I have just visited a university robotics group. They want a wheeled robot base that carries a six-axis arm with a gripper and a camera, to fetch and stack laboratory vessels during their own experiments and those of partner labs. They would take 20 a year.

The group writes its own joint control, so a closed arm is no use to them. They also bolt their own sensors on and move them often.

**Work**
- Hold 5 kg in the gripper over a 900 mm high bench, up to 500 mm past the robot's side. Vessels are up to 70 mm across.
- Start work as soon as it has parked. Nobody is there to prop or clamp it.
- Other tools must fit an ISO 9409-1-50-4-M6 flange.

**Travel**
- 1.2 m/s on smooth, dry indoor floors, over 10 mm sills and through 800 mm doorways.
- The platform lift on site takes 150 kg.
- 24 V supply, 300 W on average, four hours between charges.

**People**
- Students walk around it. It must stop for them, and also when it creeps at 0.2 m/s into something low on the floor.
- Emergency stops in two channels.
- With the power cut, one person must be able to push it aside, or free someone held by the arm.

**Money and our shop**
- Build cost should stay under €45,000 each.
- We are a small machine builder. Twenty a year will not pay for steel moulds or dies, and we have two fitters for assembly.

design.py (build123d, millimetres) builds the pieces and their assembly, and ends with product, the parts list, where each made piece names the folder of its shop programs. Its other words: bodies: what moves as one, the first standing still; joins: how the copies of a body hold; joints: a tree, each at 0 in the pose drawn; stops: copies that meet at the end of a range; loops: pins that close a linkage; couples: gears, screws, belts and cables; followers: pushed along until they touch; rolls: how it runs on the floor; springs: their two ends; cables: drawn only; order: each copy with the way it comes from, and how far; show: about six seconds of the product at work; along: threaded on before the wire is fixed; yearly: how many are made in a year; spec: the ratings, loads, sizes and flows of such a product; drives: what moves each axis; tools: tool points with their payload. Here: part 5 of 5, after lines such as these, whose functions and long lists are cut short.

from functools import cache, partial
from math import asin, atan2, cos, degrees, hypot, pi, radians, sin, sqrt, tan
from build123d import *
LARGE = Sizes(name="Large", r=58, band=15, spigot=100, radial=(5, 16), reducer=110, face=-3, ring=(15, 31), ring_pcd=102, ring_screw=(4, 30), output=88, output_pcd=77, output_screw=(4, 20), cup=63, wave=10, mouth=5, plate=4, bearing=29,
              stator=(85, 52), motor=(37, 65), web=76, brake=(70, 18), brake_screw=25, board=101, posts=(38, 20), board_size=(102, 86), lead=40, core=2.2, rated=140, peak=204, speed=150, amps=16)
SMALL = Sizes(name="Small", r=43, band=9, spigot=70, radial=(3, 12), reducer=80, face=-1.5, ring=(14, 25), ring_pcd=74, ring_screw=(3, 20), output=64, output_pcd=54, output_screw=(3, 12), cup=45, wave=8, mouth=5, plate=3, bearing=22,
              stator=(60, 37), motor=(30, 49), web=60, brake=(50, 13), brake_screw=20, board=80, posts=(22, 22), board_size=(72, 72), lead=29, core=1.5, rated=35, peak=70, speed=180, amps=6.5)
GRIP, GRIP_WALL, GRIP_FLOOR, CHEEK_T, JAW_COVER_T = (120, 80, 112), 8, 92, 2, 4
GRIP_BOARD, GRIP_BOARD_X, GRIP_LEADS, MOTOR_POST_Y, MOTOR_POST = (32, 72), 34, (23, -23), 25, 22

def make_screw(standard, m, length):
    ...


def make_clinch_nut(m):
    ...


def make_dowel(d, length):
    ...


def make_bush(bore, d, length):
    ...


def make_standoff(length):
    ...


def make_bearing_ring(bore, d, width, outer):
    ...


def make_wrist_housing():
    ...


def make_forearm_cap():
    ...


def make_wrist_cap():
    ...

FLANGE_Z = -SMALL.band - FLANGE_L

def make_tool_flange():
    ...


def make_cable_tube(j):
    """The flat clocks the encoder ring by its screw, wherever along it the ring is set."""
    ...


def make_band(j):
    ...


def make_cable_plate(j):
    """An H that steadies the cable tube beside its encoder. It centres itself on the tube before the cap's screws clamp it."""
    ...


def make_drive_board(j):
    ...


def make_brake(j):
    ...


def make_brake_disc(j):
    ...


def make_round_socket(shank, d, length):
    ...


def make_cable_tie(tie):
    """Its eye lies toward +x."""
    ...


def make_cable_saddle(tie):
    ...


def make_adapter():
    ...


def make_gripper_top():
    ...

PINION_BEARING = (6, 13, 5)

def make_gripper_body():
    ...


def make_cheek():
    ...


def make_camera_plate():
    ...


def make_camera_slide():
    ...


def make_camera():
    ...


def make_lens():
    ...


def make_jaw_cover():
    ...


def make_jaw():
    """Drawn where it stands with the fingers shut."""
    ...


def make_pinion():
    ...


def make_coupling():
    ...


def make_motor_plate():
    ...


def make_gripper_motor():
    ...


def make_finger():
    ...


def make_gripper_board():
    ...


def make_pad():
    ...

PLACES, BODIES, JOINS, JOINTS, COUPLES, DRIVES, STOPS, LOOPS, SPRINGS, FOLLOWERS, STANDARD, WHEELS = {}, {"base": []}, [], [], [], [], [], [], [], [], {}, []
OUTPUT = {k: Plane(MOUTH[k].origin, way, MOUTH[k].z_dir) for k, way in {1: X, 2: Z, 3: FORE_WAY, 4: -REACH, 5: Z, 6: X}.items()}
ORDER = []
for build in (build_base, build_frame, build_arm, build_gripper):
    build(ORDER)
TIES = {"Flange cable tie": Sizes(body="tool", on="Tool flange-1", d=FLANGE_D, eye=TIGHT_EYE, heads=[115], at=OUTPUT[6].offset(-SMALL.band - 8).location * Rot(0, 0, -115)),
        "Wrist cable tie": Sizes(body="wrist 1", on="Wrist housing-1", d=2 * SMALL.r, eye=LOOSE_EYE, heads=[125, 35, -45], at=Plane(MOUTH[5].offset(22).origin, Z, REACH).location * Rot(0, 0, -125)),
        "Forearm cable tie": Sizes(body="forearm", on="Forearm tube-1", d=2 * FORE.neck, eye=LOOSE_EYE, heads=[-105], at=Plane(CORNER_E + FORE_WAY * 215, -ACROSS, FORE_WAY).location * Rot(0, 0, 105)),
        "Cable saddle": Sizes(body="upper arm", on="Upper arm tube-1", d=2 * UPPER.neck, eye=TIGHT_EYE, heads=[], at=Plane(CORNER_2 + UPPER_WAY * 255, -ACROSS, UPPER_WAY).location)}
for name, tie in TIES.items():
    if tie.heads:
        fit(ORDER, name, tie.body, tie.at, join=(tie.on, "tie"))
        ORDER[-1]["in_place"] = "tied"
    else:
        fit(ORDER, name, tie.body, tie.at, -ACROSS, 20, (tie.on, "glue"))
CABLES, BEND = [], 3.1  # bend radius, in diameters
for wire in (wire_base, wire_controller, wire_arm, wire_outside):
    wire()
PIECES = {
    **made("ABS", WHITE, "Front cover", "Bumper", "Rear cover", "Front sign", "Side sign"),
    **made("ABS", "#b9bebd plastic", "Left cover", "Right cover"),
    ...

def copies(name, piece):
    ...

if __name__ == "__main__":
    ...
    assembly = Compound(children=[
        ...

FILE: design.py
        *copies("Small cable tube", make_cable_tube(SMALL)),  # Small cable tube
        *copies("Cap screw M3x12", make_screw("ISO4762", 3, 12)),  # Cap screw M3x12
        *copies("Small brake", make_brake(SMALL)),  # Small brake
        *copies("Small brake disc", make_brake_disc(SMALL)),  # Small brake disc
        *copies("Standoff 20", make_standoff(20)),  # Standoff 20
        *copies("Small drive board", make_drive_board(SMALL)),  # Small drive board
        *copies("Small cable plate", make_cable_plate(SMALL)),  # Small cable plate
        *copies("Forearm cap", make_forearm_cap()),  # Forearm cap
        *copies("Wrist housing", make_wrist_housing()),  # Wrist housing
        *copies("Wrist cap", make_wrist_cap()),  # Wrist cap
        *copies("Large band", make_band(LARGE)),  # Large band
        *copies("Countersunk screw M3x12", make_screw("ISO10642", 3, 12)),  # Countersunk screw M3x12
        *copies("Small band", make_band(SMALL)),  # Small band
        *copies("Tool flange", make_tool_flange()),  # Tool flange
        *copies("Tool socket", make_round_socket(16, 18, 17)),  # Tool socket
        *copies("Dowel 6x12", make_dowel(6, 12)),  # Dowel 6x12
        *copies("Tool adapter", make_adapter()),  # Tool adapter
        *copies("Gripper top", make_gripper_top()),  # Gripper top
        *copies("Cap screw M6x55", make_screw("ISO4762", 6, 55)),  # Cap screw M6x55
        *copies("Gripper body", make_gripper_body()),  # Gripper body
        *copies("Pinion bearing outer ring", make_bearing_ring(*PINION_BEARING, outer=True)),  # Pinion bearing outer ring
        *copies("Pinion bearing inner ring", make_bearing_ring(*PINION_BEARING, outer=False)),  # Pinion bearing inner ring
        *copies("Pinion", make_pinion()),  # Pinion
        *copies("Jaw", make_jaw()),  # Jaw
        *copies("Jaw cover", make_jaw_cover()),  # Jaw cover
        *copies("Pinion bush", make_bush(6, 8, JAW_COVER_T)),  # Pinion bush
        *copies("Dowel 3x6", make_dowel(3, 6)),  # Dowel 3x6
        *copies("Button screw M3x10", make_screw("ISO7380", 3, 10)),  # Button screw M3x10
        *copies("Coupling", make_coupling()),  # Coupling
        *copies("Standoff 22", make_standoff(MOTOR_POST)),  # Standoff 22
        *copies("Motor plate", make_motor_plate()),  # Motor plate
        *copies("Gripper motor", make_gripper_motor()),  # Gripper motor
        *copies("Gripper motor shaft", make_dowel(6, 22.9)),  # Gripper motor shaft
        *copies("Gripper board", make_gripper_board()),  # Gripper board
        *copies("Cheek", make_cheek()),  # Cheek
        *copies("Clinch nut M4", make_clinch_nut(4)),  # Clinch nut M4
        *copies("Button screw M4x10", make_screw("ISO7380", 4, 10)),  # Button screw M4x10
        *copies("Finger", make_finger()),  # Finger
        *copies("Cap screw M4x16", make_screw("ISO4762", 4, 16)),  # Cap screw M4x16
        *copies("Finger pad", make_pad()),  # Finger pad
        *copies("Camera plate", make_camera_plate()),  # Camera plate
        *copies("Button screw M4x16", make_screw("ISO7380", 4, 16)),  # Button screw M4x16
        *copies("Camera", make_camera()),  # Camera
        *copies("Camera plug", make_round_socket(9, 13, 18)),  # Camera plug
        *copies("Lens", make_lens()),  # Lens
        *copies("Camera slide", make_camera_slide()),  # Camera slide
        *copies("Countersunk screw M3x16", make_screw("ISO10642", 3, 16)),  # Countersunk screw M3x16
        *copies("Forearm cable tie", make_cable_tie(TIES["Forearm cable tie"])),  # Forearm cable tie
        *copies("Wrist cable tie", make_cable_tie(TIES["Wrist cable tie"])),  # Wrist cable tie
        *copies("Flange cable tie", make_cable_tie(TIES["Flange cable tie"])),  # Flange cable tie
        *copies("Cable saddle", make_cable_saddle(TIES["Cable saddle"])),  # Cable saddle
    ])

product = {
    "name": "Mobile manipulator with six-axis arm and camera gripper",
    "yearly": 20,
    "pieces": PIECES,
    "bodies": BODIES,
    "joins": JOINS,
    "joints": JOINTS,
    "stops": STOPS,
    "loops": LOOPS,
    "couples": COUPLES,
    "followers": FOLLOWERS,
    "springs": SPRINGS,
    "drives": DRIVES,
    "tools": [{"on": "Tool flange-1", "at": list(OUTPUT[6].offset(FLANGE_Z).origin), "payload_kg": 5}],
    "rolls": {"along": [0, -1, 0], "wheels": WHEELS},
    "cables": CABLES,
    "order": ORDER,
    "show": [
        {"move": {"grip": 200}, "seconds": 0.6},
        {"move": {"J1": -40, "J2": 25, "J3": 25, "J4": 50, "J6": 90}, "seconds": 1.6},
        {"move": {"grip": 0}, "seconds": 0.6},
        {"move": {"J1": -15, "J2": -10, "J3": 0, "J4": -10, "J5": 35, "J6": -90}, "seconds": 1.4},
        {"move": {"J1": 0, "J2": 0, "J4": 0, "J5": 0, "J6": 0}, "seconds": 1},
        {"move": {"grip": 200}, "seconds": 0.6},
        {"move": {"J1": -58.5, "J2": -45, "J3": 55, "J4": 10}, "seconds": 1.6},
        {"move": {"roll": 400}, "seconds": 1.5},
    ],
    "spec": {"grams": 115000, "volts": 24, "watts": 300, "run_hours": 4},  # the mass is an estimate
}
